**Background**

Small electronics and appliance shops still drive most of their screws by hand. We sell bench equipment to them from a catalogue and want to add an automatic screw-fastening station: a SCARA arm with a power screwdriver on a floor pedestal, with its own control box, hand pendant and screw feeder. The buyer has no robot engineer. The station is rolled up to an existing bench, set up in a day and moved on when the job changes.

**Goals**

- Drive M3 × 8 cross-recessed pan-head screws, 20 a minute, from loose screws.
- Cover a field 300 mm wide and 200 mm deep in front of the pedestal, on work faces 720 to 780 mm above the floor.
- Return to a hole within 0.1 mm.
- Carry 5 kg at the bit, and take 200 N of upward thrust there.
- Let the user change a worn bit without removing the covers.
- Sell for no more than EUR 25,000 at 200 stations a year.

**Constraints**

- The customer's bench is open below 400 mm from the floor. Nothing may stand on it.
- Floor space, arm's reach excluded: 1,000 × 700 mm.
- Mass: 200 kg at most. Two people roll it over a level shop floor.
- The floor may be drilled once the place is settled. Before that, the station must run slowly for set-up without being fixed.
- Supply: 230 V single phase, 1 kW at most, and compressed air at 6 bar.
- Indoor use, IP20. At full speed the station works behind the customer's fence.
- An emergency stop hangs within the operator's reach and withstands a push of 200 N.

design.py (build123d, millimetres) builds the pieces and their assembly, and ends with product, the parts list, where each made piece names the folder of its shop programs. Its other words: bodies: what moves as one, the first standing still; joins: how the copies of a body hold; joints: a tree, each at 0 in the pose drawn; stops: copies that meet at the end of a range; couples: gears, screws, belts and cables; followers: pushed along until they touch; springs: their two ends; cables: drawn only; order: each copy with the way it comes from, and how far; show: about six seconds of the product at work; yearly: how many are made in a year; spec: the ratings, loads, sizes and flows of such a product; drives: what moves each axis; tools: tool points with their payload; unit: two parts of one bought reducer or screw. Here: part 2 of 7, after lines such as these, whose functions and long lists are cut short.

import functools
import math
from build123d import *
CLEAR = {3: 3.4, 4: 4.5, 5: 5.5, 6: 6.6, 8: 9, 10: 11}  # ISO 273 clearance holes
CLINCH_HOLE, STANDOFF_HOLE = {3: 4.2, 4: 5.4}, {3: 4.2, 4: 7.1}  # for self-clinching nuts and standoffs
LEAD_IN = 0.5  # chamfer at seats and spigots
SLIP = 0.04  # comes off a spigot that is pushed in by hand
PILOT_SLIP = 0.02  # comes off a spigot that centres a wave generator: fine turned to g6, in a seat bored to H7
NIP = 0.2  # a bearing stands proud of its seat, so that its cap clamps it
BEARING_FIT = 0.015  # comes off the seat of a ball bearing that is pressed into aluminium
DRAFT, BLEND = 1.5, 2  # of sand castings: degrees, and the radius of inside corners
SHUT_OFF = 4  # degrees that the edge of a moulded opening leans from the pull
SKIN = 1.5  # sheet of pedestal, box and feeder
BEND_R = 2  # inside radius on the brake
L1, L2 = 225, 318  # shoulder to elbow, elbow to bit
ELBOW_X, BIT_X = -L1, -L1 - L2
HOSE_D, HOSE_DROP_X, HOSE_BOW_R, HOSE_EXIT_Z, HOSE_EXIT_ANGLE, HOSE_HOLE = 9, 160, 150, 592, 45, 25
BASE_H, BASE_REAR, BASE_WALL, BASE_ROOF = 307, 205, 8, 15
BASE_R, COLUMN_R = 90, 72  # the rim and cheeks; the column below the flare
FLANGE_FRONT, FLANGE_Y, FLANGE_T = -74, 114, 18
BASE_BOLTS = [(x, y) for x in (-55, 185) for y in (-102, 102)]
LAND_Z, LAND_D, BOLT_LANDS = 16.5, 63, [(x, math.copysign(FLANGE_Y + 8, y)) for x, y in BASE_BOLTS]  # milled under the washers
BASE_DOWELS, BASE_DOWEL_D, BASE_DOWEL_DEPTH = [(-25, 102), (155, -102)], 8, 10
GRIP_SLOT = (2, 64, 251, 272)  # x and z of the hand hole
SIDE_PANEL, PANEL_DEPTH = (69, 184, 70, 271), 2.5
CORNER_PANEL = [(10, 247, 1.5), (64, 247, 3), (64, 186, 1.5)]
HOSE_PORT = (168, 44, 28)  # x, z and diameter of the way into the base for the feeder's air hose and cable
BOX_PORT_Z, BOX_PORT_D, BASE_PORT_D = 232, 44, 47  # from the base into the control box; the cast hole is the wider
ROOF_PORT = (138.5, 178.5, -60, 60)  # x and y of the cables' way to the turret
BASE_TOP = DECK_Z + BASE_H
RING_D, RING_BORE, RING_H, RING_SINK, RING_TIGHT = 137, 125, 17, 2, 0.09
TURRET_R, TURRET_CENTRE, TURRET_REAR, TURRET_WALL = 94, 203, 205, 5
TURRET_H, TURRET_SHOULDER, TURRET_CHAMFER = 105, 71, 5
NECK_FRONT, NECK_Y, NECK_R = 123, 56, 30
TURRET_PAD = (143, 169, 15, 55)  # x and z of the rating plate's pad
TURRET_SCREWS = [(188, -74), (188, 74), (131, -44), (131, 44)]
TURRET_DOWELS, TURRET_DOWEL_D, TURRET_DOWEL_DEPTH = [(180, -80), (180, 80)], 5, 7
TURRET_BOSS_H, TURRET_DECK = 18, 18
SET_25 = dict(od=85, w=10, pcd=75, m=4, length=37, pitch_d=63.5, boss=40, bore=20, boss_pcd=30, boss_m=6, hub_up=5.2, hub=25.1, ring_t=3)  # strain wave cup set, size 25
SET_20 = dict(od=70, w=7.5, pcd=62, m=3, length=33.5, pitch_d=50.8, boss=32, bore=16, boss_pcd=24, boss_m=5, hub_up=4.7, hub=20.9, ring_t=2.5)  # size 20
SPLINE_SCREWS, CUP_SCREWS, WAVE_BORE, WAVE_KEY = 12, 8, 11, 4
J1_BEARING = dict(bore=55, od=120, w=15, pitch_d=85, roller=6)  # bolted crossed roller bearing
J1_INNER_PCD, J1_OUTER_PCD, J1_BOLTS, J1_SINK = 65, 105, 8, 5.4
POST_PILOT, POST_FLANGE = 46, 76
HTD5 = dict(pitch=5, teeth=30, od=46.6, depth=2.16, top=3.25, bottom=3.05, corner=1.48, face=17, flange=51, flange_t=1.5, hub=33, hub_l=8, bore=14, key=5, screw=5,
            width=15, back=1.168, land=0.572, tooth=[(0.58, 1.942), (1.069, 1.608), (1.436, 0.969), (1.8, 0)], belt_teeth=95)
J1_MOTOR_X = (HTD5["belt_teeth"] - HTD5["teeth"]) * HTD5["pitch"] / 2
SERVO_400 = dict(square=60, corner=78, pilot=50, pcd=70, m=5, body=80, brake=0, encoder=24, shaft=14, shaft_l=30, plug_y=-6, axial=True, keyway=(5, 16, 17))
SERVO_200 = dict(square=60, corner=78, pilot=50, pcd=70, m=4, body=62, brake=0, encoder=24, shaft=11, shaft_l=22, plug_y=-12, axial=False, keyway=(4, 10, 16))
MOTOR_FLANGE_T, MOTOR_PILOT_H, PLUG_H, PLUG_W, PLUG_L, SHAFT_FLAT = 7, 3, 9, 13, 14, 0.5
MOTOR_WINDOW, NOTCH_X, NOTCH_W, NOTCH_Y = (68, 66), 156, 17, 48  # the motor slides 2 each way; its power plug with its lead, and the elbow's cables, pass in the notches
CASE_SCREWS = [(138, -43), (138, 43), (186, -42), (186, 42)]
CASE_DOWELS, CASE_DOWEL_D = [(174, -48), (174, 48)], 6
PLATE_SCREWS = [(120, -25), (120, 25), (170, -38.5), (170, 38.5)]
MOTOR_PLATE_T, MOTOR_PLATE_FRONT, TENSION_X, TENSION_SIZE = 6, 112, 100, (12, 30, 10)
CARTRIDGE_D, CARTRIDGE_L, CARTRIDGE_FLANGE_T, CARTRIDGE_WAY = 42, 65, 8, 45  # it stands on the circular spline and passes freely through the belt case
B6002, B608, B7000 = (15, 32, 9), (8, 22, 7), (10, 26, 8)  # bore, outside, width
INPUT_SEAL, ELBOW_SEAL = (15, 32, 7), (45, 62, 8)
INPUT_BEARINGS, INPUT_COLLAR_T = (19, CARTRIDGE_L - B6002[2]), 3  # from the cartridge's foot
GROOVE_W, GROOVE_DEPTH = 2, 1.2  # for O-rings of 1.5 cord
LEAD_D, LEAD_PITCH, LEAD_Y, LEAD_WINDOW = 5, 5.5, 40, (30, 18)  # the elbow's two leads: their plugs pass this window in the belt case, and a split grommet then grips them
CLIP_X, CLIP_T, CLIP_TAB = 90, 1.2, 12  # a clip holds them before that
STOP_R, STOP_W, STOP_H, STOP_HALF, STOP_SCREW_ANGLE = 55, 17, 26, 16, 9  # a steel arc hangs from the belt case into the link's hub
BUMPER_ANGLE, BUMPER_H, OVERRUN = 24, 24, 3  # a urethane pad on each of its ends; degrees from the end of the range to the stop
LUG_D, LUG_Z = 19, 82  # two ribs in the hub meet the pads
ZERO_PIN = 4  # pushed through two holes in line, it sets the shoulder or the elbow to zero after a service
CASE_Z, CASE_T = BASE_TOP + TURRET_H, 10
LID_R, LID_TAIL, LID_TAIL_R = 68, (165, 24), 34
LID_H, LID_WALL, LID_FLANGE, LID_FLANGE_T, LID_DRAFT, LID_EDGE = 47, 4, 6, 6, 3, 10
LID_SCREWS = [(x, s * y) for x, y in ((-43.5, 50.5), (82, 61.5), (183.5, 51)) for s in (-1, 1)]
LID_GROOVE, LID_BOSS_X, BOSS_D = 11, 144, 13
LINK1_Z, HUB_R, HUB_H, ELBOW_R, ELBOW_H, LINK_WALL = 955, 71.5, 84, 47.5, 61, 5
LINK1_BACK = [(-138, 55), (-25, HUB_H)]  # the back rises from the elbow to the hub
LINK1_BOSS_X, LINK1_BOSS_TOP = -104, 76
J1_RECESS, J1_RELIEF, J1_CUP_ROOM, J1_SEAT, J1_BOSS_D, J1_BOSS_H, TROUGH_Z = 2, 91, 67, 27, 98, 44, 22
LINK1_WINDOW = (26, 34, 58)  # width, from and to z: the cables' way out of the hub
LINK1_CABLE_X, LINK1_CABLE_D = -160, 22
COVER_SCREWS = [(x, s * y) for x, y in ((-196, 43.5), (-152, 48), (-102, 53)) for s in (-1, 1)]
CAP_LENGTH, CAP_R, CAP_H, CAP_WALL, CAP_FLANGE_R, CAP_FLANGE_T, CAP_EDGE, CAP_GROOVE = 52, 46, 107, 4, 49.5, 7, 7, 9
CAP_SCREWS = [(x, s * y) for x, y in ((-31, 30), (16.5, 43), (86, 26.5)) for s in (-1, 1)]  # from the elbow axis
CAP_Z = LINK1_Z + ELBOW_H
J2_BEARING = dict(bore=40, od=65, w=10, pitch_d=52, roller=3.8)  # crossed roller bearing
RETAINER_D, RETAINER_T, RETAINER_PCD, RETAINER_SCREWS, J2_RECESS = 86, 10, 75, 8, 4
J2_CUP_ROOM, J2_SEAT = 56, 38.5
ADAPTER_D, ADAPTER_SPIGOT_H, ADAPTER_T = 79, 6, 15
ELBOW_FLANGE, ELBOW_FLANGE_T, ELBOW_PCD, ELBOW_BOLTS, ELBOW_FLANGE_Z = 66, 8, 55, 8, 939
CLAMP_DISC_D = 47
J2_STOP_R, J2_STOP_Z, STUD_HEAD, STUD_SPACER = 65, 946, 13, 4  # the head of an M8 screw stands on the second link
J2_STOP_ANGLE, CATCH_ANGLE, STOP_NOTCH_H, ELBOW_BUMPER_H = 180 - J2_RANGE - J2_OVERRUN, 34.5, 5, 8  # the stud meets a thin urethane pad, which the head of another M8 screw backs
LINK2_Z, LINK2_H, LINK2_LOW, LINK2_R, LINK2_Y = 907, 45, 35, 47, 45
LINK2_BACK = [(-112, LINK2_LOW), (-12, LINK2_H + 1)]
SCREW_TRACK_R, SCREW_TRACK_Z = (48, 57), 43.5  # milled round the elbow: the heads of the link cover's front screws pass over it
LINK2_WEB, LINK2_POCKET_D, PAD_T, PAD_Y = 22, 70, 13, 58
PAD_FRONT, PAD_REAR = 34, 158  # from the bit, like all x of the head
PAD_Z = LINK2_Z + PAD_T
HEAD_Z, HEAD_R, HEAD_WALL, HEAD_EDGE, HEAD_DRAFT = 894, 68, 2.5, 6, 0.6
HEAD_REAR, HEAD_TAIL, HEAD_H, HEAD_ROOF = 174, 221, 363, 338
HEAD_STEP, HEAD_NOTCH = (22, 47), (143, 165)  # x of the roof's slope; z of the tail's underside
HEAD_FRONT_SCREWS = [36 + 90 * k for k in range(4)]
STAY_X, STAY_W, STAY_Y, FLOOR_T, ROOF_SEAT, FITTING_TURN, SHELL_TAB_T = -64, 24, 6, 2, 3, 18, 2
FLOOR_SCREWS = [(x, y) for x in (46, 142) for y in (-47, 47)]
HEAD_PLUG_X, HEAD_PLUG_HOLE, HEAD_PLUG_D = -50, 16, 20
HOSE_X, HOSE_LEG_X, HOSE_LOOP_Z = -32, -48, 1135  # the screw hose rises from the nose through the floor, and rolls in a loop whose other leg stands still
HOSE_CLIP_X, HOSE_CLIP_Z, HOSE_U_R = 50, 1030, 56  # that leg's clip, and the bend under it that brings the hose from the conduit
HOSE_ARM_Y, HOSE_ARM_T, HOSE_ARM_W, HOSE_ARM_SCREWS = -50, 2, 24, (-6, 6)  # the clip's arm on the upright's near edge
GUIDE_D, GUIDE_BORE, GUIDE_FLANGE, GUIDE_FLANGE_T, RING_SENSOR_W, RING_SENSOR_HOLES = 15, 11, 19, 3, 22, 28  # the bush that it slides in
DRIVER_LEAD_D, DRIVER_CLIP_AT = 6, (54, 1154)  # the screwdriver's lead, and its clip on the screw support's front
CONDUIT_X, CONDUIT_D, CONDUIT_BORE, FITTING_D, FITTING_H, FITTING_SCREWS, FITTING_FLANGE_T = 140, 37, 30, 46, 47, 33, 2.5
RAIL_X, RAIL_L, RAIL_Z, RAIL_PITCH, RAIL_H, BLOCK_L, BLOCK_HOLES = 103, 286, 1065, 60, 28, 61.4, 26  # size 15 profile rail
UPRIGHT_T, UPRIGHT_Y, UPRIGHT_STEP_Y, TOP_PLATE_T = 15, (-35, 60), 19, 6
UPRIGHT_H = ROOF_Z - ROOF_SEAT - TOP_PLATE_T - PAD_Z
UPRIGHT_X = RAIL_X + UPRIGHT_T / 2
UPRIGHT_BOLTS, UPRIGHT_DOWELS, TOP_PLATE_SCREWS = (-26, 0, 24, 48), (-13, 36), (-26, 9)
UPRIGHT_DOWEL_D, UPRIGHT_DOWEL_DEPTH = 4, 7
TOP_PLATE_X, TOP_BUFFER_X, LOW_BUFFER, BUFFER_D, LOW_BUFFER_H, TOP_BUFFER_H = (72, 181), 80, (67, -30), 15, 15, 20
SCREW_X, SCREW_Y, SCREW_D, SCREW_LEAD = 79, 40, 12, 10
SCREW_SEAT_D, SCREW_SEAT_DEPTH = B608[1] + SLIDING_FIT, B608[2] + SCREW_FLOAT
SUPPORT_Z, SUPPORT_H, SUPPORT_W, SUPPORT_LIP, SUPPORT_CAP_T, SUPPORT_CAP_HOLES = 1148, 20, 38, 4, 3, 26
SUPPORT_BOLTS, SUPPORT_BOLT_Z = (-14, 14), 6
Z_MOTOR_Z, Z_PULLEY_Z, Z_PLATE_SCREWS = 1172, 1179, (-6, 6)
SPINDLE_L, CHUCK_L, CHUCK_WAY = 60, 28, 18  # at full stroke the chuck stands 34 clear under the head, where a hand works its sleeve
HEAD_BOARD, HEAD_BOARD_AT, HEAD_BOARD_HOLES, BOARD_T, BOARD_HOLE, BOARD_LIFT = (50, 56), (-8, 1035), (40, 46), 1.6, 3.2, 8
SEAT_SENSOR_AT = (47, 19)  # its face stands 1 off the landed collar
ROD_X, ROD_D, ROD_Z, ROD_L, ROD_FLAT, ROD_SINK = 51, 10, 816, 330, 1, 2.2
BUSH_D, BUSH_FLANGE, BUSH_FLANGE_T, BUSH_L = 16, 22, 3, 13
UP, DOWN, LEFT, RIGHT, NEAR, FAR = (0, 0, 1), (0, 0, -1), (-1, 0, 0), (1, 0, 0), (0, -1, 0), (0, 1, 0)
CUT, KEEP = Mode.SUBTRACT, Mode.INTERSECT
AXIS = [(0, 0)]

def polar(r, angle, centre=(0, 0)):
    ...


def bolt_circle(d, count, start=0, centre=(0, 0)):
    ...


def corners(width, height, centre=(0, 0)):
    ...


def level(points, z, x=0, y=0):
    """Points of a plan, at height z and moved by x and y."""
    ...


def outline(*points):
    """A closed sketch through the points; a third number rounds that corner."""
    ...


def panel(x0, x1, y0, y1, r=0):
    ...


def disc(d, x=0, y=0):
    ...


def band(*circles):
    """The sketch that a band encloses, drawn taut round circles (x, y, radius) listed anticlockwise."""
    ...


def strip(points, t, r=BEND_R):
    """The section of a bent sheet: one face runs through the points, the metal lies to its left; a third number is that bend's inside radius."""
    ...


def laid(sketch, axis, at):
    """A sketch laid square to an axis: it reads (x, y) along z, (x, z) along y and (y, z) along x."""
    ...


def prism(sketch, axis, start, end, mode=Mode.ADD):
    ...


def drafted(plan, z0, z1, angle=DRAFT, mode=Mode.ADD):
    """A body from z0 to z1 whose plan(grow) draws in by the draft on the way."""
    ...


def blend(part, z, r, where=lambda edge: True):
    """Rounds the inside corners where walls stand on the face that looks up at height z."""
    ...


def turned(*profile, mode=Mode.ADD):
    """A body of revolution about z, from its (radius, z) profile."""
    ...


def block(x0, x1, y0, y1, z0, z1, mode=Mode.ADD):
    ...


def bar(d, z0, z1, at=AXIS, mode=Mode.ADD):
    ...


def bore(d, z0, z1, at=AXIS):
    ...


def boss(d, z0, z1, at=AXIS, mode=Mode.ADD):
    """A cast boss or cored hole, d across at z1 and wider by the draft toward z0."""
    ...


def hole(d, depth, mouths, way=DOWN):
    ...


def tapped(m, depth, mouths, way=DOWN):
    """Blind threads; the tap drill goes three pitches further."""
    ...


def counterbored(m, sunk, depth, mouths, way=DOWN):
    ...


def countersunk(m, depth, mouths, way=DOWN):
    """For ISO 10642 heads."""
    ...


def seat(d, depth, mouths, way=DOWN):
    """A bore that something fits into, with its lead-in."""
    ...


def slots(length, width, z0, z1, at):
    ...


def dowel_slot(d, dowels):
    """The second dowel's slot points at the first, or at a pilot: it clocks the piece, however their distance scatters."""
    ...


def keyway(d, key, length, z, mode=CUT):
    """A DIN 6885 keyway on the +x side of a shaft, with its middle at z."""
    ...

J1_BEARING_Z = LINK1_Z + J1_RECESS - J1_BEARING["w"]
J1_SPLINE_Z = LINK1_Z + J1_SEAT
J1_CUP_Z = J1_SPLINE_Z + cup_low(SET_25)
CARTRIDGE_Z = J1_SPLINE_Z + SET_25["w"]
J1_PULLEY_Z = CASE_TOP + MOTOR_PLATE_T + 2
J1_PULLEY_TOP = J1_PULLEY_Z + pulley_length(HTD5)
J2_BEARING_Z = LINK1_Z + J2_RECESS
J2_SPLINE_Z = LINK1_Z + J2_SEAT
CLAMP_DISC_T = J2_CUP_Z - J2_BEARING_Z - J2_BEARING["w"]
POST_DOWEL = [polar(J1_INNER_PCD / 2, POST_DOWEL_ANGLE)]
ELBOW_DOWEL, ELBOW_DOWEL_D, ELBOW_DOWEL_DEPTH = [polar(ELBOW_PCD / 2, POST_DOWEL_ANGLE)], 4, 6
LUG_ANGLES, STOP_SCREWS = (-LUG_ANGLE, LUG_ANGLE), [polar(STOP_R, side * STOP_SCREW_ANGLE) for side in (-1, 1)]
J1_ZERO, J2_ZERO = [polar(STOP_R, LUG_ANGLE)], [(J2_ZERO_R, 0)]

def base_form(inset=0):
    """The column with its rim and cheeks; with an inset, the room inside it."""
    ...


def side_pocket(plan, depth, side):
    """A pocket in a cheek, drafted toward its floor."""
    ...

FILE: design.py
@functools.cache
def base_body():
    """The base as its pattern forms it."""
    lean = FLANGE_Y * math.tan(math.radians(1))
    with BuildPart() as flange:
        loft([laid(panel(FLANGE_FRONT - lean, BASE_REAR, 0, FLANGE_T + lean), "y", 0), laid(panel(FLANGE_FRONT, BASE_REAR - lean, 0, FLANGE_T), "y", FLANGE_Y)], ruled=True)
        mirror(about=Plane.XZ)
    with BuildPart() as body:
        add(base_form())
        add(flange.part)
        for side in (-1, 1):
            for (x0, x1, z0, z1), depth in ((SIDE_PANEL, PANEL_DEPTH), (GRIP_SLOT, PANEL_DEPTH if side > 0 else 2 * (BASE_R - COLUMN_R))):
                side_pocket(lambda g: panel(x0 - g, x1 + g, z0 - g, z1 + g, 4), depth, side)
            prism(outline(*CORNER_PANEL), "y", side * (BASE_R - PANEL_DEPTH / 2), side * BASE_R, CUT)
        x, z, d = HOSE_PORT
        side_pocket(lambda g: band((x - 6, z, d / 2 + g), (x + 6, z, d / 2 + g)), 2 * BASE_WALL, -1)
        on_flange = [edge for edge in body.edges() if FLANGE_T - 0.1 < edge.bounding_box().min.Z and edge.bounding_box().max.Z < FLANGE_T + lean + 0.2]
        fillet([edge for edge in on_flange if FLANGE_FRONT + 1 < edge.center().X < BASE_REAR - 3 and 1 < abs(edge.center().Y) < BASE_R + 5], BLEND)
    return body.part


def motor_window(grow=0):
    """The opening that the shoulder motor hangs through, with a notch on each side."""
    x0, x1, y = J1_MOTOR_X - MOTOR_WINDOW[0] / 2 - grow, J1_MOTOR_X + MOTOR_WINDOW[0] / 2 + grow, MOTOR_WINDOW[1] / 2 + grow
    n0, n1, out = NOTCH_X - NOTCH_W / 2 - grow, NOTCH_X + NOTCH_W / 2 + grow, NOTCH_Y + grow
    half = [(x1, y, 8), (n1, y, 2), (n1, out, 6), (n0, out, 6), (n0, y, 2), (x0, y, 8)]
    return outline(*half, *[(x, -y, r) for x, y, r in half[::-1]])


def make_base():
    top = [(0, 0, BASE_H)]
    with BuildPart() as base:
        add(base_body())
        add(base_form(BASE_WALL), mode=CUT)
        hole(BASE_PORT_D, 2 * BASE_WALL, [(BASE_REAR + 1, 0, BOX_PORT_Z)], LEFT)
        bore(CLEAR[10], 0, 2 * FLANGE_T, BASE_BOLTS)
        bore(LAND_D, LAND_Z, FLANGE_T + 3, BOLT_LANDS)
        hole(BASE_DOWEL_D, BASE_DOWEL_DEPTH, level(BASE_DOWELS[:1], 0), UP)
        prism(dowel_slot(BASE_DOWEL_D, BASE_DOWELS), "z", 0, BASE_DOWEL_DEPTH, CUT)
        seat(RING_D, RING_SINK, top)
        seat(POST_PILOT, BASE_ROOF, level(AXIS, BASE_H - RING_SINK))
        hole(CLEAR[5], BASE_ROOF, level(bolt_circle(J1_INNER_PCD, J1_BOLTS), BASE_H))
        hole(4, 7, level(POST_DOWEL, BASE_H - RING_SINK))
        hole(CLEAR[6], BASE_ROOF, level(TURRET_SCREWS, BASE_H))
        hole(TURRET_DOWEL_D, 6, level(TURRET_DOWELS, BASE_H))
        prism(panel(*ROOF_PORT, 12), "z", BASE_H - BASE_ROOF, BASE_H, CUT)
    return base.part


def make_shoulder_ring():
    """Guards the output bearing."""
    r, inner, h = (RING_D + RING_TIGHT) / 2, RING_BORE / 2, RING_H + RING_SINK
    with BuildPart() as ring:
        turned((inner, 0), (r - LEAD_IN, 0), (r, LEAD_IN), (r, h - LEAD_IN), (r - LEAD_IN, h), (inner, h))
    return ring.part


def turret_plan(grow):
    r, y, rear = TURRET_R + grow, BASE_R + grow, TURRET_REAR + grow
    shoulder = TURRET_CENTRE - math.sqrt(r * r - y * y)
    with BuildSketch() as plan:
        with BuildLine():
            ThreePointArc((shoulder, y), (TURRET_CENTRE - r, 0), (shoulder, -y))
            Polyline((shoulder, -y), (rear, -y), (rear, y), (shoulder, y))
        make_face()
        fillet(plan.vertices().group_by(Axis.X)[-1], 4)
    return plan.sketch


def neck_plan(grow):
    front, rear, y = NECK_FRONT - grow, TURRET_REAR - 2.5 + grow, NECK_Y + grow
    return outline((front, -y, NECK_R), (rear, -y, 12), (rear, y, 12), (front, y, NECK_R))


TURRET_WALL_TOP = TURRET_SHOULDER - TURRET_CHAMFER


@functools.cache
def turret_body():
    lean = TURRET_WALL_TOP * math.tan(math.radians(1))
    with BuildPart() as pad:
        drafted(lambda g: turret_plan(g + 1.2), 0, TURRET_WALL_TOP, 1)
        prism(panel(*TURRET_PAD), "y", -BASE_R, 0, KEEP)
    with BuildPart() as turret:
        loft([laid(turret_plan(0), "z", 0), laid(turret_plan(-lean), "z", TURRET_WALL_TOP), laid(turret_plan(-lean - TURRET_CHAMFER), "z", TURRET_SHOULDER)], ruled=True)
        add(pad.part)
        drafted(neck_plan, TURRET_WALL_TOP - 2, TURRET_H, 1)
    return turret.part


@functools.cache
def turret_room():
    """The motor's room, with bosses for the screws and dowels."""
    (x, y), (front_x, front_y) = TURRET_SCREWS[1::2]
    with BuildPart() as room:
        drafted(lambda g: turret_plan(g - TURRET_WALL), 0, TURRET_SHOULDER - TURRET_WALL)
        fillet(room.faces().sort_by(Axis.Z)[-1].edges(), 3)
        for side in (-1, 1):
            corner = [(x, y, 7), (TURRET_REAR, y - 2, 7), (TURRET_REAR, BASE_R, 7), (TURRET_DOWELS[1][0] - 6, BASE_R, 7), (*TURRET_DOWELS[1], 6)][::side]
            prism(band(*[(px, side * py, r) for px, py, r in corner]), "z", 0, TURRET_BOSS_H, CUT)
            prism(band((front_x, side * front_y, 7), (front_x - 12, side * (front_y + 7), 10)), "z", 0, TURRET_BOSS_H, CUT)
        drafted(lambda g: neck_plan(g - TURRET_WALL), TURRET_WALL_TOP - 4, TURRET_H - TURRET_DECK)
        drafted(lambda g: motor_window(g + 1.2), TURRET_WALL_TOP - 4, TURRET_H)
    return room.part


def make_turret():
    with BuildPart() as turret:
        add(turret_body())
        add(turret_room(), mode=CUT)
        tapped(6, 12, level(TURRET_SCREWS, 0), UP)
        hole(TURRET_DOWEL_D, TURRET_DOWEL_DEPTH, level(TURRET_DOWELS[:1], 0), UP)
        prism(dowel_slot(TURRET_DOWEL_D, TURRET_DOWELS), "z", 0, TURRET_DOWEL_DEPTH, CUT)
        tapped(5, 13, level(CASE_SCREWS, TURRET_H))
        hole(CASE_DOWEL_D, 7, level(CASE_DOWELS, TURRET_H))
    return turret.part


def lid_plan(grow):
    x, y = LID_TAIL
    return band((0, 0, LID_R + grow), (x, -y, LID_TAIL_R + grow), (x, y, LID_TAIL_R + grow))


TENSION_SCREWS = [(TENSION_X, -10), (TENSION_X, 10)]


def lead_window(grow=0):
    x, y = LEAD_WINDOW[0] / 2 + grow, LEAD_WINDOW[1] / 2 + grow
    return panel(-x, x, -y, y, 3 + grow)


def make_belt_case():
    with BuildPart() as case:
        prism(lid_plan(LID_FLANGE - 2), "z", 0, CASE_T)
        prism(motor_window(), "z", 0, CASE_T, CUT)
        bore(CARTRIDGE_WAY, 0, CASE_T)
        prism(Pos(0, LEAD_Y) * lead_window(), "z", 0, CASE_T, CUT)
        bore(CLEAR[8], 0, CASE_T, STOP_SCREWS)
        bore(ZERO_PIN, 0, CASE_T, J1_ZERO)
        counterbored(5, 5.5, CASE_T, level(CASE_SCREWS, CASE_T))
        bore(CASE_DOWEL_D, 0, CASE_T, CASE_DOWELS[:1])
        prism(dowel_slot(CASE_DOWEL_D, CASE_DOWELS), "z", 0, CASE_T, CUT)
        bore(4, 0, CASE_T, LID_SCREWS + TENSION_SCREWS + [(CLIP_X, LEAD_Y - CLIP_TAB)])
        bore(5, 0, CASE_T, PLATE_SCREWS)
    return case.part


def stop_arc(width, start, end):
    """A length of the ring in which the hub's ribs run, between two angles."""
    inner, outer, middle = STOP_R - width / 2, STOP_R + width / 2, (start + end) / 2
    with BuildSketch() as arc:
        with BuildLine():
            ThreePointArc(polar(outer, start), polar(outer, middle), polar(outer, end))
            Line(polar(outer, end), polar(inner, end))
            ThreePointArc(polar(inner, end), polar(inner, middle), polar(inner, start))
            Line(polar(inner, start), polar(outer, start))
        make_face()
    return arc.sketch


def make_stop_block():
    """The shoulder's hard stop. Origin on the shoulder axis, in the face that lies under the belt case."""
    with BuildPart() as stop:
        prism(stop_arc(STOP_W, -STOP_HALF, STOP_HALF), "z", -STOP_H, 0)
        tapped(8, 18, level(STOP_SCREWS, 0))
    return stop.part


def make_bumper():
    with BuildPart() as pad:
        prism(stop_arc(STOP_W - 1, 0, BUMPER_ANGLE), "z", 0, BUMPER_H)
    return pad.part


def make_motor_plate():
    """Slotted, so that the tension screw can push it back."""
    half = SERVO_400["square"] / 2
    ear_x, ear_y = PLATE_SCREWS[-1]
    side = [(J1_MOTOR_X + half, half + 1, 6), (ear_x + 7.5, half + 1, 3.5), (ear_x + 7.5, ear_y + 5.5, 3), (ear_x - 7.5, ear_y + 5.5, 3), (ear_x - 7.5, half + 1, 3.5), (MOTOR_PLATE_FRONT, half + 1, 4)]
    with BuildPart() as plate:
        prism(outline(*side, *[(x, -y, r) for x, y, r in side[::-1]]), "z", 0, MOTOR_PLATE_T)
        seat(SERVO_400["pilot"], MOTOR_PLATE_T, [(J1_MOTOR_X, 0, 0)], UP)
        bore(5, 0, MOTOR_PLATE_T, bolt_circle(SERVO_400["pcd"], 4, 45, (J1_MOTOR_X, 0)))
        slots(CLEAR[5] + 4, CLEAR[5], 0, MOTOR_PLATE_T, PLATE_SCREWS)
    return plate.part


def make_tension_block():
    length, width, height = TENSION_SIZE
    with BuildPart() as anvil:
        prism(panel(-length / 2, length / 2, -width / 2, width / 2, 2), "z", 0, height)
        bore(CLEAR[4], 0, height, [(0, y) for _, y in TENSION_SCREWS])
        hole(4, length, [(-length / 2, 0, 4)], RIGHT)
    return anvil.part


def grooved_cover(plan, flange, flange_t, height, wall, draft, edge, screws, groove):
    """The body and the room of a cast cover with a flange, and a groove down its wall to each screw."""
    with BuildPart() as room:
        drafted(lambda g: plan(g - wall), 0, height - wall, draft)
        fillet(room.faces().sort_by(Axis.Z)[-1].edges(), edge - wall)
        boss(groove + 2 * wall, height, 0, screws, CUT)
    with BuildPart() as body:
        drafted(plan, 0, height, draft)
        fillet(body.faces().sort_by(Axis.Z)[-1].edges(), edge)
        drafted(lambda g: plan(g + flange), 0, flange_t, 2)
        blend(body, flange_t, BLEND)
        boss(groove, height + 1, flange_t, screws, CUT)
    return body.part, room.part


@functools.cache
def belt_lid_casting():
    body, room = grooved_cover(lid_plan, LID_FLANGE, LID_FLANGE_T, LID_H, LID_WALL, LID_DRAFT, LID_EDGE, LID_SCREWS, LID_GROOVE)
    with BuildPart() as lid:
        add(body)
        drafted(lambda g: lid_plan(g - 20), LID_H, LID_H - 0.6, 45, CUT)  # the shallow field in the top
        boss(BOSS_D, LID_H - 2, LID_H + 10, [(LID_BOSS_X, 0)])
        blend(lid, LID_H - 0.6, BLEND, lambda edge: edge.length < 60 and edge.is_closed)
    return lid.part, room


def make_belt_lid():
    body, room = belt_lid_casting()
    with BuildPart() as lid:
        add(body)
        add(room, mode=CUT)
        bore(CLEAR[4], 0, LID_FLANGE_T, LID_SCREWS)
    return lid.part


# ================================================================ Shoulder drive
def make_shoulder_post():
    """Carries the output bearing's inner ring and holds the flexspline still. Origin in the face that seats on the base."""
    z0 = BASE_TOP - RING_SINK
    ledge, top, c = J1_BEARING_Z - z0, J1_CUP_Z - z0, LEAD_IN
    pilot, journal, cup, spigot = (POST_PILOT - SLIP) / 2, (J1_BEARING["bore"] - SLIP / 2) / 2, SET_25["boss"] / 2, (SET_25["bore"] - SLIP) / 2
    neck = ledge + J1_BEARING["w"] - 1
    with BuildPart() as post:
        turned((0, -8), (pilot - c, -8), (pilot, c - 8), (pilot, 0), (POST_FLANGE / 2, 0), (POST_FLANGE / 2, ledge), (journal, ledge), (journal, neck - c), (journal - c, neck),
               (cup, neck), (cup, top), (spigot, top), (spigot, top + 7 - c), (spigot - c, top + 7), (0, top + 7))
        bore(CLEAR[5], 0, ledge, bolt_circle(J1_INNER_PCD, J1_BOLTS))
        bore(4, 0, ledge, POST_DOWEL)
        tapped(SET_25["boss_m"], 10, level(bolt_circle(SET_25["boss_pcd"], CUP_SCREWS), top))
    return post.part


def cup_washer(size):
    """Spreads the screws' load over the flexspline's boss; the chamfered edge faces the diaphragm."""
    r, inner, t = size["boss"] / 2, size["bore"] / 2 + 0.1, size["ring_t"]
    with BuildPart() as ring:
        turned((inner, 0), (r - LEAD_IN, 0), (r, LEAD_IN), (r, t), (inner, t))
        bore(CLEAR[size["boss_m"]], 0, t, bolt_circle(size["boss_pcd"], CUP_SCREWS))
    return ring.part


def make_shoulder_cup_washer():
    return cup_washer(SET_25)


def make_elbow_cup_washer():
    return cup_washer(SET_20)


def sealed_spigot(d):
    """The profile of a spigot with an O-ring's groove, from its end upward; its clamped face takes a film of flange sealant, which seals the screws' holes."""
    r = (d - PILOT_SLIP) / 2
    return [(r - LEAD_IN, 0), (r, LEAD_IN), (r, 2), (r - GROOVE_DEPTH, 2), (r - GROOVE_DEPTH, 2 + GROOVE_W), (r, 2 + GROOVE_W)]


INPUT_KEYS = [(WAVE_BORE, WAVE_KEY, 10, 7.5), (HTD5["bore"], HTD5["key"], 16, J1_PULLEY_Z - J1_SPLINE_Z + 9)]  # shaft, DIN 6885 key, length, middle


def make_input_shaft():
    """Origin at the wave generator's underside."""
    wave, journal, pulley, c = (WAVE_BORE - SLIP / 2) / 2, B6002[0] / 2, (HTD5["bore"] - SLIP / 2) / 2, LEAD_IN
    hub, collar, step, end = SET_25["w"] + SET_25["hub_up"], SET_25["w"] + INPUT_BEARINGS[0], J1_PULLEY_Z - J1_SPLINE_Z - 0.5, J1_PULLEY_TOP - J1_SPLINE_Z - 0.5
    with BuildPart() as shaft:
        turned((0, 0.5), (wave - c, 0.5), (wave, 0.5 + c), (wave, hub), (journal - c, hub), (journal, hub + 2 * c), (journal, collar - INPUT_COLLAR_T), (9.5, collar - INPUT_COLLAR_T),
               (9.5, collar), (journal, collar), (journal, step - 2 * c), (pulley, step), (pulley, end - c), (pulley - c, end), (0, end))
        for key in INPUT_KEYS:
            keyway(*key)
        tapped(4, 10, [(0, 0, 0.5)], UP)
        tapped(6, 12, [(0, 0, end)])
    return shaft.part


def make_cartridge():
    """Clamps the circular spline, is centred in the same bore, and holds the input shaft's seal and two bearings; spigot and lower seat are turned in one chucking."""
    flange, r, bearing, c, t = (SET_25["od"] - PILOT_SLIP) / 2, CARTRIDGE_D / 2, (B6002[1] - BEARING_FIT) / 2, LEAD_IN, CARTRIDGE_FLANGE_T
    low, high = INPUT_BEARINGS[0] + B6002[2], INPUT_BEARINGS[1]
    with BuildPart() as sleeve:
        turned((J1_CUP_ROOM / 2, 0), *sealed_spigot(SET_25["od"]), (flange, t), (r, t, 3), (r, CARTRIDGE_L - c), (r - c, CARTRIDGE_L), (bearing + c, CARTRIDGE_L), (bearing, CARTRIDGE_L - c),
               (bearing, high), (bearing - 2, high), (bearing - 2, low), (bearing, low), (bearing, t), (bearing + 1, t - 2), (bearing + 1, 1.5), (J1_CUP_ROOM / 2, 1.5))
        bore(CLEAR[4], 0, t, bolt_circle(SET_25["pcd"], SPLINE_SCREWS))
    return sleeve.part


def spacer(shaft, length):
    with BuildPart() as sleeve:
        bar(shaft + 4, 0, length)
        bore(shaft + 0.1, 0, length)
    return sleeve.part


def make_bearing_spacer():
    return spacer(B6002[0], INPUT_BEARINGS[1] - INPUT_BEARINGS[0] - B6002[2])


def make_pulley_spacer():
    return spacer(B6002[0], J1_PULLEY_Z - CARTRIDGE_Z - CARTRIDGE_L)


# ================================================================ First link: origin on the shoulder axis, in its underside
def link_one_plan(grow):
    return band((0, 0, HUB_R - 0.4 + grow), (ELBOW_X, 0, ELBOW_R - 0.4 + grow))


def link_one_side(drop):
    (x0, z0), (x1, z1) = LINK1_BACK
    return outline((-300, -10), (100, -10), (100, z1 - 2 - drop), (x1 - 8, z1 - 2 - drop), (x0, z0 - drop, 100), (-300, z0 - drop))


def cap_plan(r, x=0):
    return band((x, 0, r), (x + CAP_LENGTH, 0, r))

@functools.cache
def link_one_body():
    with BuildPart() as link:
        drafted(link_one_plan, 0, HUB_H, 1)
        prism(link_one_side(0), "y", -100, 100, KEEP)
        fillet([e for e in link.edges() if e.bounding_box().min.Z > 1 and abs(e.center().Y) > 1 and ELBOW_X < e.center().X < LINK1_BACK[1][0] - 10 and e.bounding_box().size.X > 1], 3)
        drafted(lambda g: disc(2 * (HUB_R + g)), 0, HUB_H, 1)
        drafted(lambda g: cap_plan(ELBOW_R + g, ELBOW_X), 0, ELBOW_H, 1)
        boss(BOSS_D, LINK1_BACK[0][1], LINK1_BOSS_TOP, [(LINK1_BOSS_X, 0)])
    return link.part


@functools.cache
def link_one_rooms():
    """The hollow of the arm, the cable room in the hub and the window between them."""
    inner = HUB_R - LINK_WALL - 1.5
    with BuildPart() as hub:
        turned((0, J1_BOSS_H), (J1_BOSS_D / 2, J1_BOSS_H, 2), (J1_BOSS_D / 2 + 0.6, TROUGH_Z, 3), (inner - 0.6, TROUGH_Z, 3), (inner + 0.6, HUB_H), (0, HUB_H))
        foot = LUG_D / 2 + (LUG_Z - TROUGH_Z) * math.tan(math.radians(DRAFT))
        for angle in LUG_ANGLES:
            drafted(lambda g: band((*polar(STOP_R, angle), foot + g), (*polar(HUB_R, angle), foot + g)), TROUGH_Z - 1, LUG_Z, mode=CUT)
        turned((0, J1_BOSS_H), (J1_BOSS_D / 2 - 1, J1_BOSS_H), (J1_BOSS_D / 2, HUB_H), (0, HUB_H))  # the ribs stand back from the spline's seat
    with BuildPart() as rooms:
        drafted(lambda g: link_one_plan(g - LINK_WALL), 0, HUB_H, 1)
        prism(link_one_side(LINK_WALL), "y", -100, 100, KEEP)
        bore(2 * HUB_R, 0, HUB_H)
        bore(2 * ELBOW_R, 0, HUB_H, [(ELBOW_X, 0)])
        bore(12, 0, HUB_H, COVER_SCREWS[2:])
        for side in (-1, 1):  # bosses over the elbow's stops
            feet = [(J2_STOP_R, CATCH_ANGLE), (J2_STOP_R, J2_STOP_ANGLE), (ELBOW_R, J2_STOP_ANGLE), (ELBOW_R, CATCH_ANGLE)][::side]
            prism(band(*[(*polar(r, side * angle, (ELBOW_X, 0)), 10) for r, angle in feet]), "z", 0, 26, CUT)
        block(ELBOW_X - ELBOW_R, ELBOW_X + ELBOW_R - 4, -100, 100, 0, HUB_H, CUT)
        block(-HUB_R + 12, 100, -100, 100, 0, HUB_H, CUT)
        width, z0, z1 = LINK1_WINDOW
        prism(panel(-width / 2, width / 2, z0, z1, 6), "x", -HUB_R - 6, -inner + 8)
        add(hub.part)
    return rooms.part


CATCHES, STUD_STOPS = ([polar(J2_STOP_R, side * angle, (ELBOW_X, 0)) for side in (-1, 1)] for angle in (CATCH_ANGLE, J2_STOP_ANGLE))


def stop_notch(side):
    """The second link's stud runs into this; its far end holds the bumper and the catch screw."""
    way = [(*polar(J2_STOP_R, side * angle, (ELBOW_X, 0)), STUD_HEAD / 2 + 1) for angle in (CATCH_ANGLE, J2_STOP_ANGLE, J2_STOP_ANGLE + 18)]
    with BuildSketch() as notch:
        add(band(*way[:2]))
        add(band(*way[1:]))
    return notch.sketch


def make_elbow_bumper():
    """Origin on the catch screw's axis, x toward the stud."""
    r = STUD_HEAD / 2
    with BuildPart() as pad:
        prism(panel(3, math.dist(CATCHES[0], STUD_STOPS[0]) - r, -r - 0.5, r + 0.5, 1), "z", 0, ELBOW_BUMPER_H)
        bore(STUD_HEAD, 0, ELBOW_BUMPER_H)
    return pad.part


def make_link_one():
    elbow = (ELBOW_X, 0)
    with BuildPart() as link:
        add(link_one_body())
        add(link_one_rooms(), mode=CUT)
        seat(J1_BEARING["od"], J1_RECESS, level(AXIS, 0), UP)
        bore(J1_RELIEF, 0, J1_RECESS + 1.5)
        bore(J1_CUP_ROOM, 0, HUB_H)
        seat(SET_25["od"], J1_BOSS_H - J1_SEAT, level(AXIS, J1_BOSS_H))
        tapped(5, 12, level(bolt_circle(J1_OUTER_PCD, J1_BOLTS, 22.5), J1_RECESS), UP)
        tapped(4, 14, level(bolt_circle(SET_25["pcd"], SPLINE_SCREWS), J1_SEAT))
        bore(RETAINER_D + 0.4, 0, J2_RECESS + NIP, [elbow])
        seat(J2_BEARING["od"], J2_BEARING["w"] - NIP, level([elbow], J2_RECESS + NIP), UP)
        bore(J2_CUP_ROOM, 0, ELBOW_H, [elbow])
        rim = J2_SEAT + SET_20["w"] + ADAPTER_SPIGOT_H - 0.5
        bore(ADAPTER_D + 0.4, rim, ELBOW_H, [elbow])
        seat(SET_20["od"], rim - J2_SEAT, level([elbow], rim))
        tapped(4, 9, level(bolt_circle(RETAINER_PCD, RETAINER_SCREWS, 22.5, elbow), J2_RECESS + NIP), UP)
        tapped(3, 8, level(bolt_circle(SET_20["pcd"], SPLINE_SCREWS, 15, elbow), J2_SEAT))
        tapped(3, 7, level(CAP_SCREWS, ELBOW_H, ELBOW_X))
        tapped(3, 8, level(COVER_SCREWS, 0), UP)
        bore(LINK1_CABLE_D, 30, ELBOW_H, [(LINK1_CABLE_X, 0)])
        for side in (-1, 1):
            prism(stop_notch(side), "z", 0, STOP_NOTCH_H, CUT)
        tapped(8, 14.5, level(CATCHES, STOP_NOTCH_H), UP)
        hole(ZERO_PIN, 8, level(J1_ZERO, LUG_Z))
    return link.part


def make_link_cover():
    """Shuts the link's underside."""
    with BuildSketch() as plan:
        add(link_one_plan(-1.5))
        with Locations((ELBOW_X, 0)):
            Circle(ELBOW_R + 0.7, mode=CUT)
        add(panel(COVER_SCREWS[0][0] - 5, -HUB_R - 0.5, -100, 100), mode=KEEP)
        for side in (-1, 1):
            add(stop_notch(side), mode=CUT)
    with BuildPart() as cover:
        prism(plan.sketch, "z", -SKIN, 0)
        bore(CLEAR[3], -SKIN, 0, COVER_SCREWS)
    return cover.part


@functools.cache
def elbow_cap_casting():
    return grooved_cover(lambda g: cap_plan(CAP_R + g), CAP_FLANGE_R - CAP_R, CAP_FLANGE_T, CAP_H, CAP_WALL, 1, CAP_EDGE, CAP_SCREWS, CAP_GROOVE)


def make_elbow_cap():
    body, room = elbow_cap_casting()
    with BuildPart() as cap:
        add(body)
        add(room, mode=CUT)
        bore(CLEAR[3], 0, CAP_FLANGE_T, CAP_SCREWS)
    return cap.part


# ================================================================ Elbow drive
def make_elbow_adapter():
    """Clamps the circular spline and centres the motor; spigot and seat are turned in one chucking."""
    r, pilot, relief = (SET_20["od"] - PILOT_SLIP) / 2, SERVO_200["pilot"] / 2, J2_CUP_ROOM / 2 - 1
    with BuildPart() as adapter:
        turned((relief, 0), *sealed_spigot(SET_20["od"]), (r, ADAPTER_SPIGOT_H), (ADAPTER_D / 2, ADAPTER_SPIGOT_H), (ADAPTER_D / 2, ADAPTER_T), (pilot + LEAD_IN, ADAPTER_T),
               (pilot, ADAPTER_T - LEAD_IN), (pilot, 1.5), (relief, 1.5))
        counterbored(3, 3.5, ADAPTER_T, level(bolt_circle(SET_20["pcd"], SPLINE_SCREWS, 15), ADAPTER_T))
        tapped(4, 6, level(bolt_circle(SERVO_200["pcd"], 4), ADAPTER_T))
    return adapter.part


J2_WAVE_TOP = J2_SPLINE_Z + SET_20["w"] + SET_20["hub_up"]


def make_wave_spacer():
    """Between the motor shaft's shoulder and the wave generator."""
    return spacer(SERVO_200["shaft"], CAP_Z - MOTOR_PILOT_H - J2_WAVE_TOP)


def make_elbow_hub():
    """Runs in the output bearing and the lip seal, and carries the second link."""
    flange, land, journal, c = (ELBOW_FLANGE - SLIP) / 2, ELBOW_SEAL[0] / 2, (J2_BEARING["bore"] - SLIP / 2) / 2, LEAD_IN
    ledge = J2_BEARING_Z - ELBOW_FLANGE_Z
    top, spigot = ledge + J2_BEARING["w"] - 0.1, (SET_20["bore"] - SLIP) / 2
    with BuildPart() as hub:
        turned((0, 0), (flange - c, 0), (flange, c), (flange, ELBOW_FLANGE_T), (land, ELBOW_FLANGE_T), (land, ledge - 2 * c), (land - c, ledge), (journal, ledge), (journal, top - c), (journal - c, top),
               (spigot, top), (spigot, top + 9 - c), (spigot - c, top + 9), (0, top + 9))
        bore(5, 0, ELBOW_FLANGE_T, bolt_circle(ELBOW_PCD, ELBOW_BOLTS))
        bore(ELBOW_DOWEL_D, 0, ELBOW_FLANGE_T, ELBOW_DOWEL)
        tapped(SET_20["boss_m"], 8, level(bolt_circle(SET_20["boss_pcd"], CUP_SCREWS), top))
    return hub.part


def make_clamp_disc():
    """Clamps the output bearing's inner ring, under the flexspline."""
    r, inner = CLAMP_DISC_D / 2, SET_20["bore"] / 2 + 0.1
    with BuildPart() as clamp:
        turned((inner, 0), (r, 0), (r, CLAMP_DISC_T - 0.8), (SET_20["boss"] / 2, CLAMP_DISC_T - 0.8), (SET_20["boss"] / 2, CLAMP_DISC_T), (inner, CLAMP_DISC_T))
        bore(CLEAR[SET_20["boss_m"]], 0, CLAMP_DISC_T, bolt_circle(SET_20["boss_pcd"], CUP_SCREWS))
    return clamp.part


def make_elbow_retainer():
    """Clamps the output bearing's outer ring and holds the lip seal."""
    r, seal, lip = RETAINER_D / 2, ELBOW_SEAL[1] / 2, J2_CUP_ROOM / 2
    with BuildPart() as ring:
        turned((seal + LEAD_IN, 0), (r - LEAD_IN, 0), (r, LEAD_IN), (r, RETAINER_T - LEAD_IN), (r - LEAD_IN, RETAINER_T), (lip, RETAINER_T), (lip, ELBOW_SEAL[2]), (seal, ELBOW_SEAL[2]), (seal, LEAD_IN))
        counterbored(4, 4.5, RETAINER_T, level(bolt_circle(RETAINER_PCD, RETAINER_SCREWS, 22.5), 0), UP)
        bore(ZERO_PIN, 0, RETAINER_T, J2_ZERO)
    return ring.part


# ================================================================ Second link: origin on the elbow axis, in its underside
STEP_X = RAIL_X + UPRIGHT_T - L2  # the upright stands against this step


def link_two_plan(grow):
    return band((0, 0, LINK2_R + grow), (STEP_X + 6, LINK2_Y - 6, 6 + grow), (STEP_X + 6, 6 - LINK2_Y, 6 + grow))


def pad_plan(grow):
    return panel(PAD_FRONT - L2 - grow, PAD_REAR - L2 + grow, -PAD_Y - grow, PAD_Y + grow, 10)


def link_two_side(drop):
    (x0, z0), (x1, z1) = LINK2_BACK
    return outline((-300, -10), (100, -10), (100, z1 - drop), (x1, z1 - drop), (x0, z0 - drop, 300), (-300, z0 - drop))


@functools.cache
def link_two_casting():
    with BuildPart() as pockets:
        for side in (-1, 1):  # a rib runs between them
            drafted(lambda g: panel(STEP_X + 8 - g, -LINK2_R - 2 + g, side * (2.5 - g), side * (LINK2_Y - LINK_WALL - 1 + g), 6), 0, LINK2_H)
        prism(link_two_side(LINK_WALL), "y", -100, 100, KEEP)
        boss(STUD_HEAD + 7, LINK2_H, 0, [(-J2_STOP_R, 0)], CUT)
        fillet([edge for edge in pockets.edges() if edge.bounding_box().min.Z > PAD_T], BLEND)
    with BuildPart() as link:
        drafted(link_two_plan, 0, LINK2_H, 1)
        prism(link_two_side(0), "y", -100, 100, KEEP)
        drafted(pad_plan, 0, PAD_T, 2)
    return link.part, pockets.part


def screw_track():
    with BuildSketch() as track:
        Circle(SCREW_TRACK_R[1])
        Circle(SCREW_TRACK_R[0], mode=CUT)
    return track.sketch


def make_link_two():
    under = ELBOW_FLANGE_Z - LINK2_Z
    body, pockets = link_two_casting()
    with BuildPart() as link:
        add(body)
        add(pockets, mode=CUT)
        recess = J2_BEARING_Z - RETAINER_T - 1 - LINK2_Z
        bore(RETAINER_D + 1, recess, LINK2_H)
        seat(ELBOW_FLANGE, recess - under, level(AXIS, recess))
        bore(LINK2_POCKET_D, 0, LINK2_WEB)
        bore(CLEAR[5], 0, under, bolt_circle(ELBOW_PCD, ELBOW_BOLTS))
        prism(dowel_slot(ELBOW_DOWEL_D, AXIS + ELBOW_DOWEL), "z", under - ELBOW_DOWEL_DEPTH, under, CUT)
        prism(screw_track(), "z", SCREW_TRACK_Z, LINK2_H, CUT)
        bore(STUD_HEAD + 2, J2_STOP_Z - LINK2_Z, LINK2_H, [(-J2_STOP_R, 0)])
        tapped(8, 24, [(-J2_STOP_R, 0, J2_STOP_Z - LINK2_Z)])
        bore(ZERO_PIN, 0, LINK2_H, J2_ZERO)
        counterbored(6, 6.5, PAD_T, [(UPRIGHT_X - L2, y, 0) for y in UPRIGHT_BOLTS], UP)
        hole(UPRIGHT_DOWEL_D, 6, [(UPRIGHT_X - L2, y, PAD_T) for y in UPRIGHT_DOWELS])
        seat(SCREW_SEAT_D, SCREW_SEAT_DEPTH, [(SCREW_X - L2, SCREW_Y, PAD_T)])
        bore(18, 0, PAD_T, [(SCREW_X - L2, SCREW_Y)])
        seat(BUSH_D, PAD_T, [(ROD_X - L2, 0, PAD_T)])
        hole(4, PAD_T, level([LOW_BUFFER, *FLOOR_SCREWS[:2]], PAD_T, -L2))
        tapped(4, 8, level(FLOOR_SCREWS[2:], 0, -L2), UP)
        hole(3, PAD_T, level([SEAT_SENSOR_AT], PAD_T, -L2))
    return link.part


# ================================================================ Head: x from the bit's axis
def head_side(inset):
    rear, tail, top, roof = HEAD_REAR - inset, HEAD_TAIL - inset, HEAD_H - inset, HEAD_ROOF - inset
    return outline((-100, inset), (rear, inset), (rear, HEAD_NOTCH[0] + inset, 14 + inset), (tail, HEAD_NOTCH[1] + inset * 0.6, 11 - inset), (tail, roof),
                   (HEAD_STEP[1] - 0.4 * inset, roof, 4 + inset), (HEAD_STEP[0] - 0.4 * inset, top, 11 - inset), (-100, top))


@functools.cache
def head_form(inset):
    """The near half of the head, drafted from the seam; with an inset, the room inside it."""
    r, lean = HEAD_R - inset, math.tan(math.radians(HEAD_DRAFT))
    with BuildPart() as form:
        loft([laid(head_side(inset - y * lean), "y", y) for y in (10, -HEAD_R - 2)], ruled=True)
        prism(band((0, 0, r), (2 * HEAD_TAIL, 0, r)), "z", -1, HEAD_H + 1, KEEP)
        smooth = lambda e: len({tuple(round(v, 1) for v in f.normal_at(e.center())) for f in form.faces() if any(e.is_same(x) for x in f.edges())}) == 1
        fillet([e for e in form.edges() if e.center().Y < 0 and not smooth(e)], HEAD_EDGE - inset)
        block(-100, 300, 0, 20, -10, 400, CUT)
    return form.part


SHELL_TAB_Z = LINK2_Z - FLOOR_T - SHELL_TAB_T - HEAD_Z
FITTING_AT = [polar(side * FITTING_SCREWS, FITTING_TURN, (CONDUIT_X, 0)) for side in (-1, 1)]


@functools.cache
def shell_skin():
    """The near half's outside, with flat seats for the front screws."""
    with BuildPart() as skin:
        add(head_form(0))
        for z in HEAD_FRONT_SCREWS:
            prism(outline((0, z - 4), (-STAY_Y - 4, z - 3.5, 3), (-STAY_Y - 4, z + 3.5, 3), (0, z + 4)), "x", -HEAD_R, 2 - HEAD_R)
    return skin.part


def shell_openings(reach=1):
    """The near half's open underside, and its ways for link, conduit and plug, running out past the skin by the reach. Their straight edges lean from the seam."""
    lip, rear, lean = HEAD_R - HEAD_EDGE, HEAD_REAR - HEAD_EDGE - 5, math.tan(math.radians(SHUT_OFF))
    way, notch = LINK2_Y + 1.5, LINK2_Z + LINK2_LOW + 1.5 - HEAD_Z
    with BuildPart() as openings:
        prism(band((0, 0, lip), (rear, 2 - lip, 2), (rear + 2 * (lip - 2) * lean, lip - 2, 2)), "z", -reach, 2 * HEAD_WALL)
        prism(outline((0, -reach), (0, notch + way * lean), (-way, notch, 3), (-way, -reach)), "x", HEAD_REAR - 2 * HEAD_EDGE, HEAD_REAR + reach)
        bar(CONDUIT_BORE, HEAD_ROOF - ROOF_SEAT, HEAD_ROOF + reach, [(CONDUIT_X, 0)])
        bar(HEAD_PLUG_HOLE, HEAD_H - 2 * HEAD_WALL, HEAD_H + reach, [(HEAD_PLUG_X, 0)])
    return openings.part


def shell_moulding(side):
    """One of the head's two moulded halves."""
    with BuildPart() as shell:
        add(shell_skin())
        add(head_form(HEAD_WALL), mode=CUT)
        add(shell_openings(), mode=CUT)
        for z in HEAD_FRONT_SCREWS:  # seats on the stay
            prism(outline((0, z - 4.5), (-15, z - 5), (-15, z + 5), (0, z + 4.5)), "x", 2 - HEAD_R, STAY_X)
        for x in [x + dx for x, _ in FITTING_AT for dx in (-4, 4)]:  # ribs that lie on the top plate
            prism(outline((x - 0.5, 0), (x - 1, -50), (x + 1, -50), (x + 0.5, 0)), "z", HEAD_ROOF - ROOF_SEAT, HEAD_ROOF - 1)
        x, y = FLOOR_SCREWS[2]  # a tab under the floor's rear screw holds the half's lower end
        prism(outline((x - 9, 1 - HEAD_R), (x + 9, 1 - HEAD_R), (x + 7, y + 7, 5), (x - 7, y + 7, 5)), "z", SHELL_TAB_Z, SHELL_TAB_Z + SHELL_TAB_T)
    return shell.part if side < 0 else mirror(shell.part, Plane.XZ)


def head_shell(side):
    with BuildPart() as shell:
        add(shell_moulding(side))
        hole(CLEAR[3], STAY_X + HEAD_R, [(-HEAD_R, side * STAY_Y, z) for z in HEAD_FRONT_SCREWS], RIGHT)
        hole(CLEAR[4], ROOF_SEAT, level([FITTING_AT[side > 0]], HEAD_ROOF))
        hole(CLEAR[4], SHELL_TAB_T, level([FLOOR_SCREWS[2 + (side > 0)]], SHELL_TAB_Z), UP)
    return shell.part


def make_near_shell():
    return head_shell(-1)


def make_far_shell():
    return head_shell(1)


RING_SENSOR_SCREWS = [(HOSE_X, side * RING_SENSOR_HOLES / 2) for side in (-1, 1)]


def make_head_floor():
    """Shuts the head from below; its stay takes the shell's front screws. Origin in its top face."""
    r, rise = HEAD_R - HEAD_EDGE - 1, HEAD_Z - LINK2_Z
    with BuildPart() as floor:
        prism(band((0, 0, r), (HEAD_REAR - HEAD_EDGE - 4, 3 - r, 3), (HEAD_REAR - HEAD_EDGE - 4, r - 3, 3)), "z", -FLOOR_T, 0)
        block(-100, STAY_X + 9, -100, 100, -FLOOR_T, 0, CUT)
        prism(strip([(STAY_X, HEAD_FRONT_SCREWS[-1] + rise + 10), (STAY_X, -FLOOR_T), (STAY_X + 12, -FLOOR_T)], FLOOR_T), "y", -STAY_W / 2, STAY_W / 2)
        hole(CLINCH_HOLE[3], FLOOR_T, [(STAY_X, side * STAY_Y, z + rise) for z in HEAD_FRONT_SCREWS for side in (-1, 1)], RIGHT)
        bore(CHUCK_WAY, -FLOOR_T, 0)
        bore(ROD_D + 2, -FLOOR_T, 0, [(ROD_X, 0)])
        bore(GUIDE_D + 0.3, -FLOOR_T, 0, [(HOSE_X, 0)])
        bore(CLEAR[4], -FLOOR_T, 0, FLOOR_SCREWS)
        bore(CLEAR[3], -FLOOR_T, 0, RING_SENSOR_SCREWS)
    return floor.part


RAIL_SCREWS = [RAIL_Z + RAIL_PITCH * k for k in range(-2, 3)]


UPRIGHT_FOOT_DOWELS = [(UPRIGHT_T / 2, y) for y in UPRIGHT_DOWELS]


def make_upright():
    """Origin in its front face and its foot."""
    (y0, y1), step, x = UPRIGHT_Y, Z_MOTOR_Z - PAD_Z, UPRIGHT_T / 2
    with BuildPart() as upright:
        prism(outline((y0, 0), (y1, 0), (y1, step), (UPRIGHT_STEP_Y - 4.5, step, 4.5), (UPRIGHT_STEP_Y - 4.5, UPRIGHT_H), (y0, UPRIGHT_H)), "x", 0, UPRIGHT_T)
        prism(panel(22, 48, 40, 200, 8), "x", 0, UPRIGHT_T, CUT)
        hole(4, UPRIGHT_T, [(0, 0, z - PAD_Z) for z in RAIL_SCREWS], RIGHT)
        hole(CLEAR[5], UPRIGHT_T, [(0, SCREW_Y + y, SUPPORT_Z + SUPPORT_BOLT_Z - PAD_Z) for y in SUPPORT_BOLTS], RIGHT)
        hole(3, UPRIGHT_T, [(0, y, z - PAD_Z) for y, z in corners(*HEAD_BOARD_HOLES, HEAD_BOARD_AT)], RIGHT)
        tapped(6, 15, [(x, y, 0) for y in UPRIGHT_BOLTS], UP)
        hole(UPRIGHT_DOWEL_D, UPRIGHT_DOWEL_DEPTH, level(UPRIGHT_FOOT_DOWELS[:1], 0), UP)
        prism(dowel_slot(UPRIGHT_DOWEL_D, UPRIGHT_FOOT_DOWELS), "z", 0, UPRIGHT_DOWEL_DEPTH, CUT)
        tapped(4, 11, [(x, SCREW_Y + y, step) for y in Z_PLATE_SCREWS])
        tapped(4, 10, [(x, y, UPRIGHT_H) for y in TOP_PLATE_SCREWS])
        tapped(4, 9, [(x, y0, HOSE_CLIP_Z + z - PAD_Z) for z in HOSE_ARM_SCREWS], FAR)
    return upright.part


def make_hose_arm():
    """Carries the hose's clip out beside the carriage. Origin at the clip's height."""
    edge, crank = UPRIGHT_Y[0], RAIL_X - HOSE_ARM_T - BEND_R
    with BuildPart() as arm:
        prism(strip([(RAIL_X + UPRIGHT_T, edge), (crank, edge), (crank, HOSE_ARM_Y), (HOSE_CLIP_X - HOSE_D, HOSE_ARM_Y)], HOSE_ARM_T), "z", -HOSE_ARM_W / 2, HOSE_ARM_W / 2)
        hole(CLEAR[4], HOSE_ARM_T, [(UPRIGHT_X, edge, z) for z in HOSE_ARM_SCREWS], NEAR)
        hole(CLINCH_HOLE[4], HOSE_ARM_T, [(HOSE_CLIP_X + CLIP_TAB, HOSE_ARM_Y, 0)], NEAR)
    return arm.part


def make_top_plate():
    """Takes the conduit, the shell's roof and the upper buffer."""
    with BuildPart() as plate:
        prism(panel(*TOP_PLATE_X, -33, 22, 6), "z", 0, TOP_PLATE_T)
        bore(CONDUIT_BORE, 0, TOP_PLATE_T, [(CONDUIT_X, 0)])
        bore(4, 0, TOP_PLATE_T, [(TOP_BUFFER_X, 0), *FITTING_AT])
        countersunk(4, TOP_PLATE_T, [(UPRIGHT_X, y, TOP_PLATE_T) for y in TOP_PLATE_SCREWS])
    return plate.part


def make_screw_support():
    """Holds the ball screw's pair of angular contact bearings."""
    half, back, top = SUPPORT_W / 2, RAIL_X - SCREW_X, SUPPORT_H - NIP
    with BuildPart() as support:
        prism(outline((-half, -half, 4), (back, -half), (back, half), (-half, half, 4)), "z", 0, top)
        seat(B7000[1], top - SUPPORT_LIP, level(AXIS, top))
        bore(B7000[1] - 4, 0, top)
        tapped(3, 6, level(corners(SUPPORT_CAP_HOLES, SUPPORT_CAP_HOLES), top))
        tapped(5, 12, [(back, y, SUPPORT_BOLT_Z) for y in SUPPORT_BOLTS], LEFT)
        tapped(4, 7, [(-half, DRIVER_CLIP_AT[0] - SCREW_Y, DRIVER_CLIP_AT[1] - SUPPORT_Z)], RIGHT)
    return support.part


def make_support_cap():
    half = SUPPORT_W / 2
    with BuildPart() as cap:
        prism(panel(-half, half, -half, half, 4), "z", 0, SUPPORT_CAP_T)
        bore(B7000[1] - 4, 0, SUPPORT_CAP_T)
        bore(CLEAR[3], 0, SUPPORT_CAP_T, corners(SUPPORT_CAP_HOLES, SUPPORT_CAP_HOLES))
    return cap.part
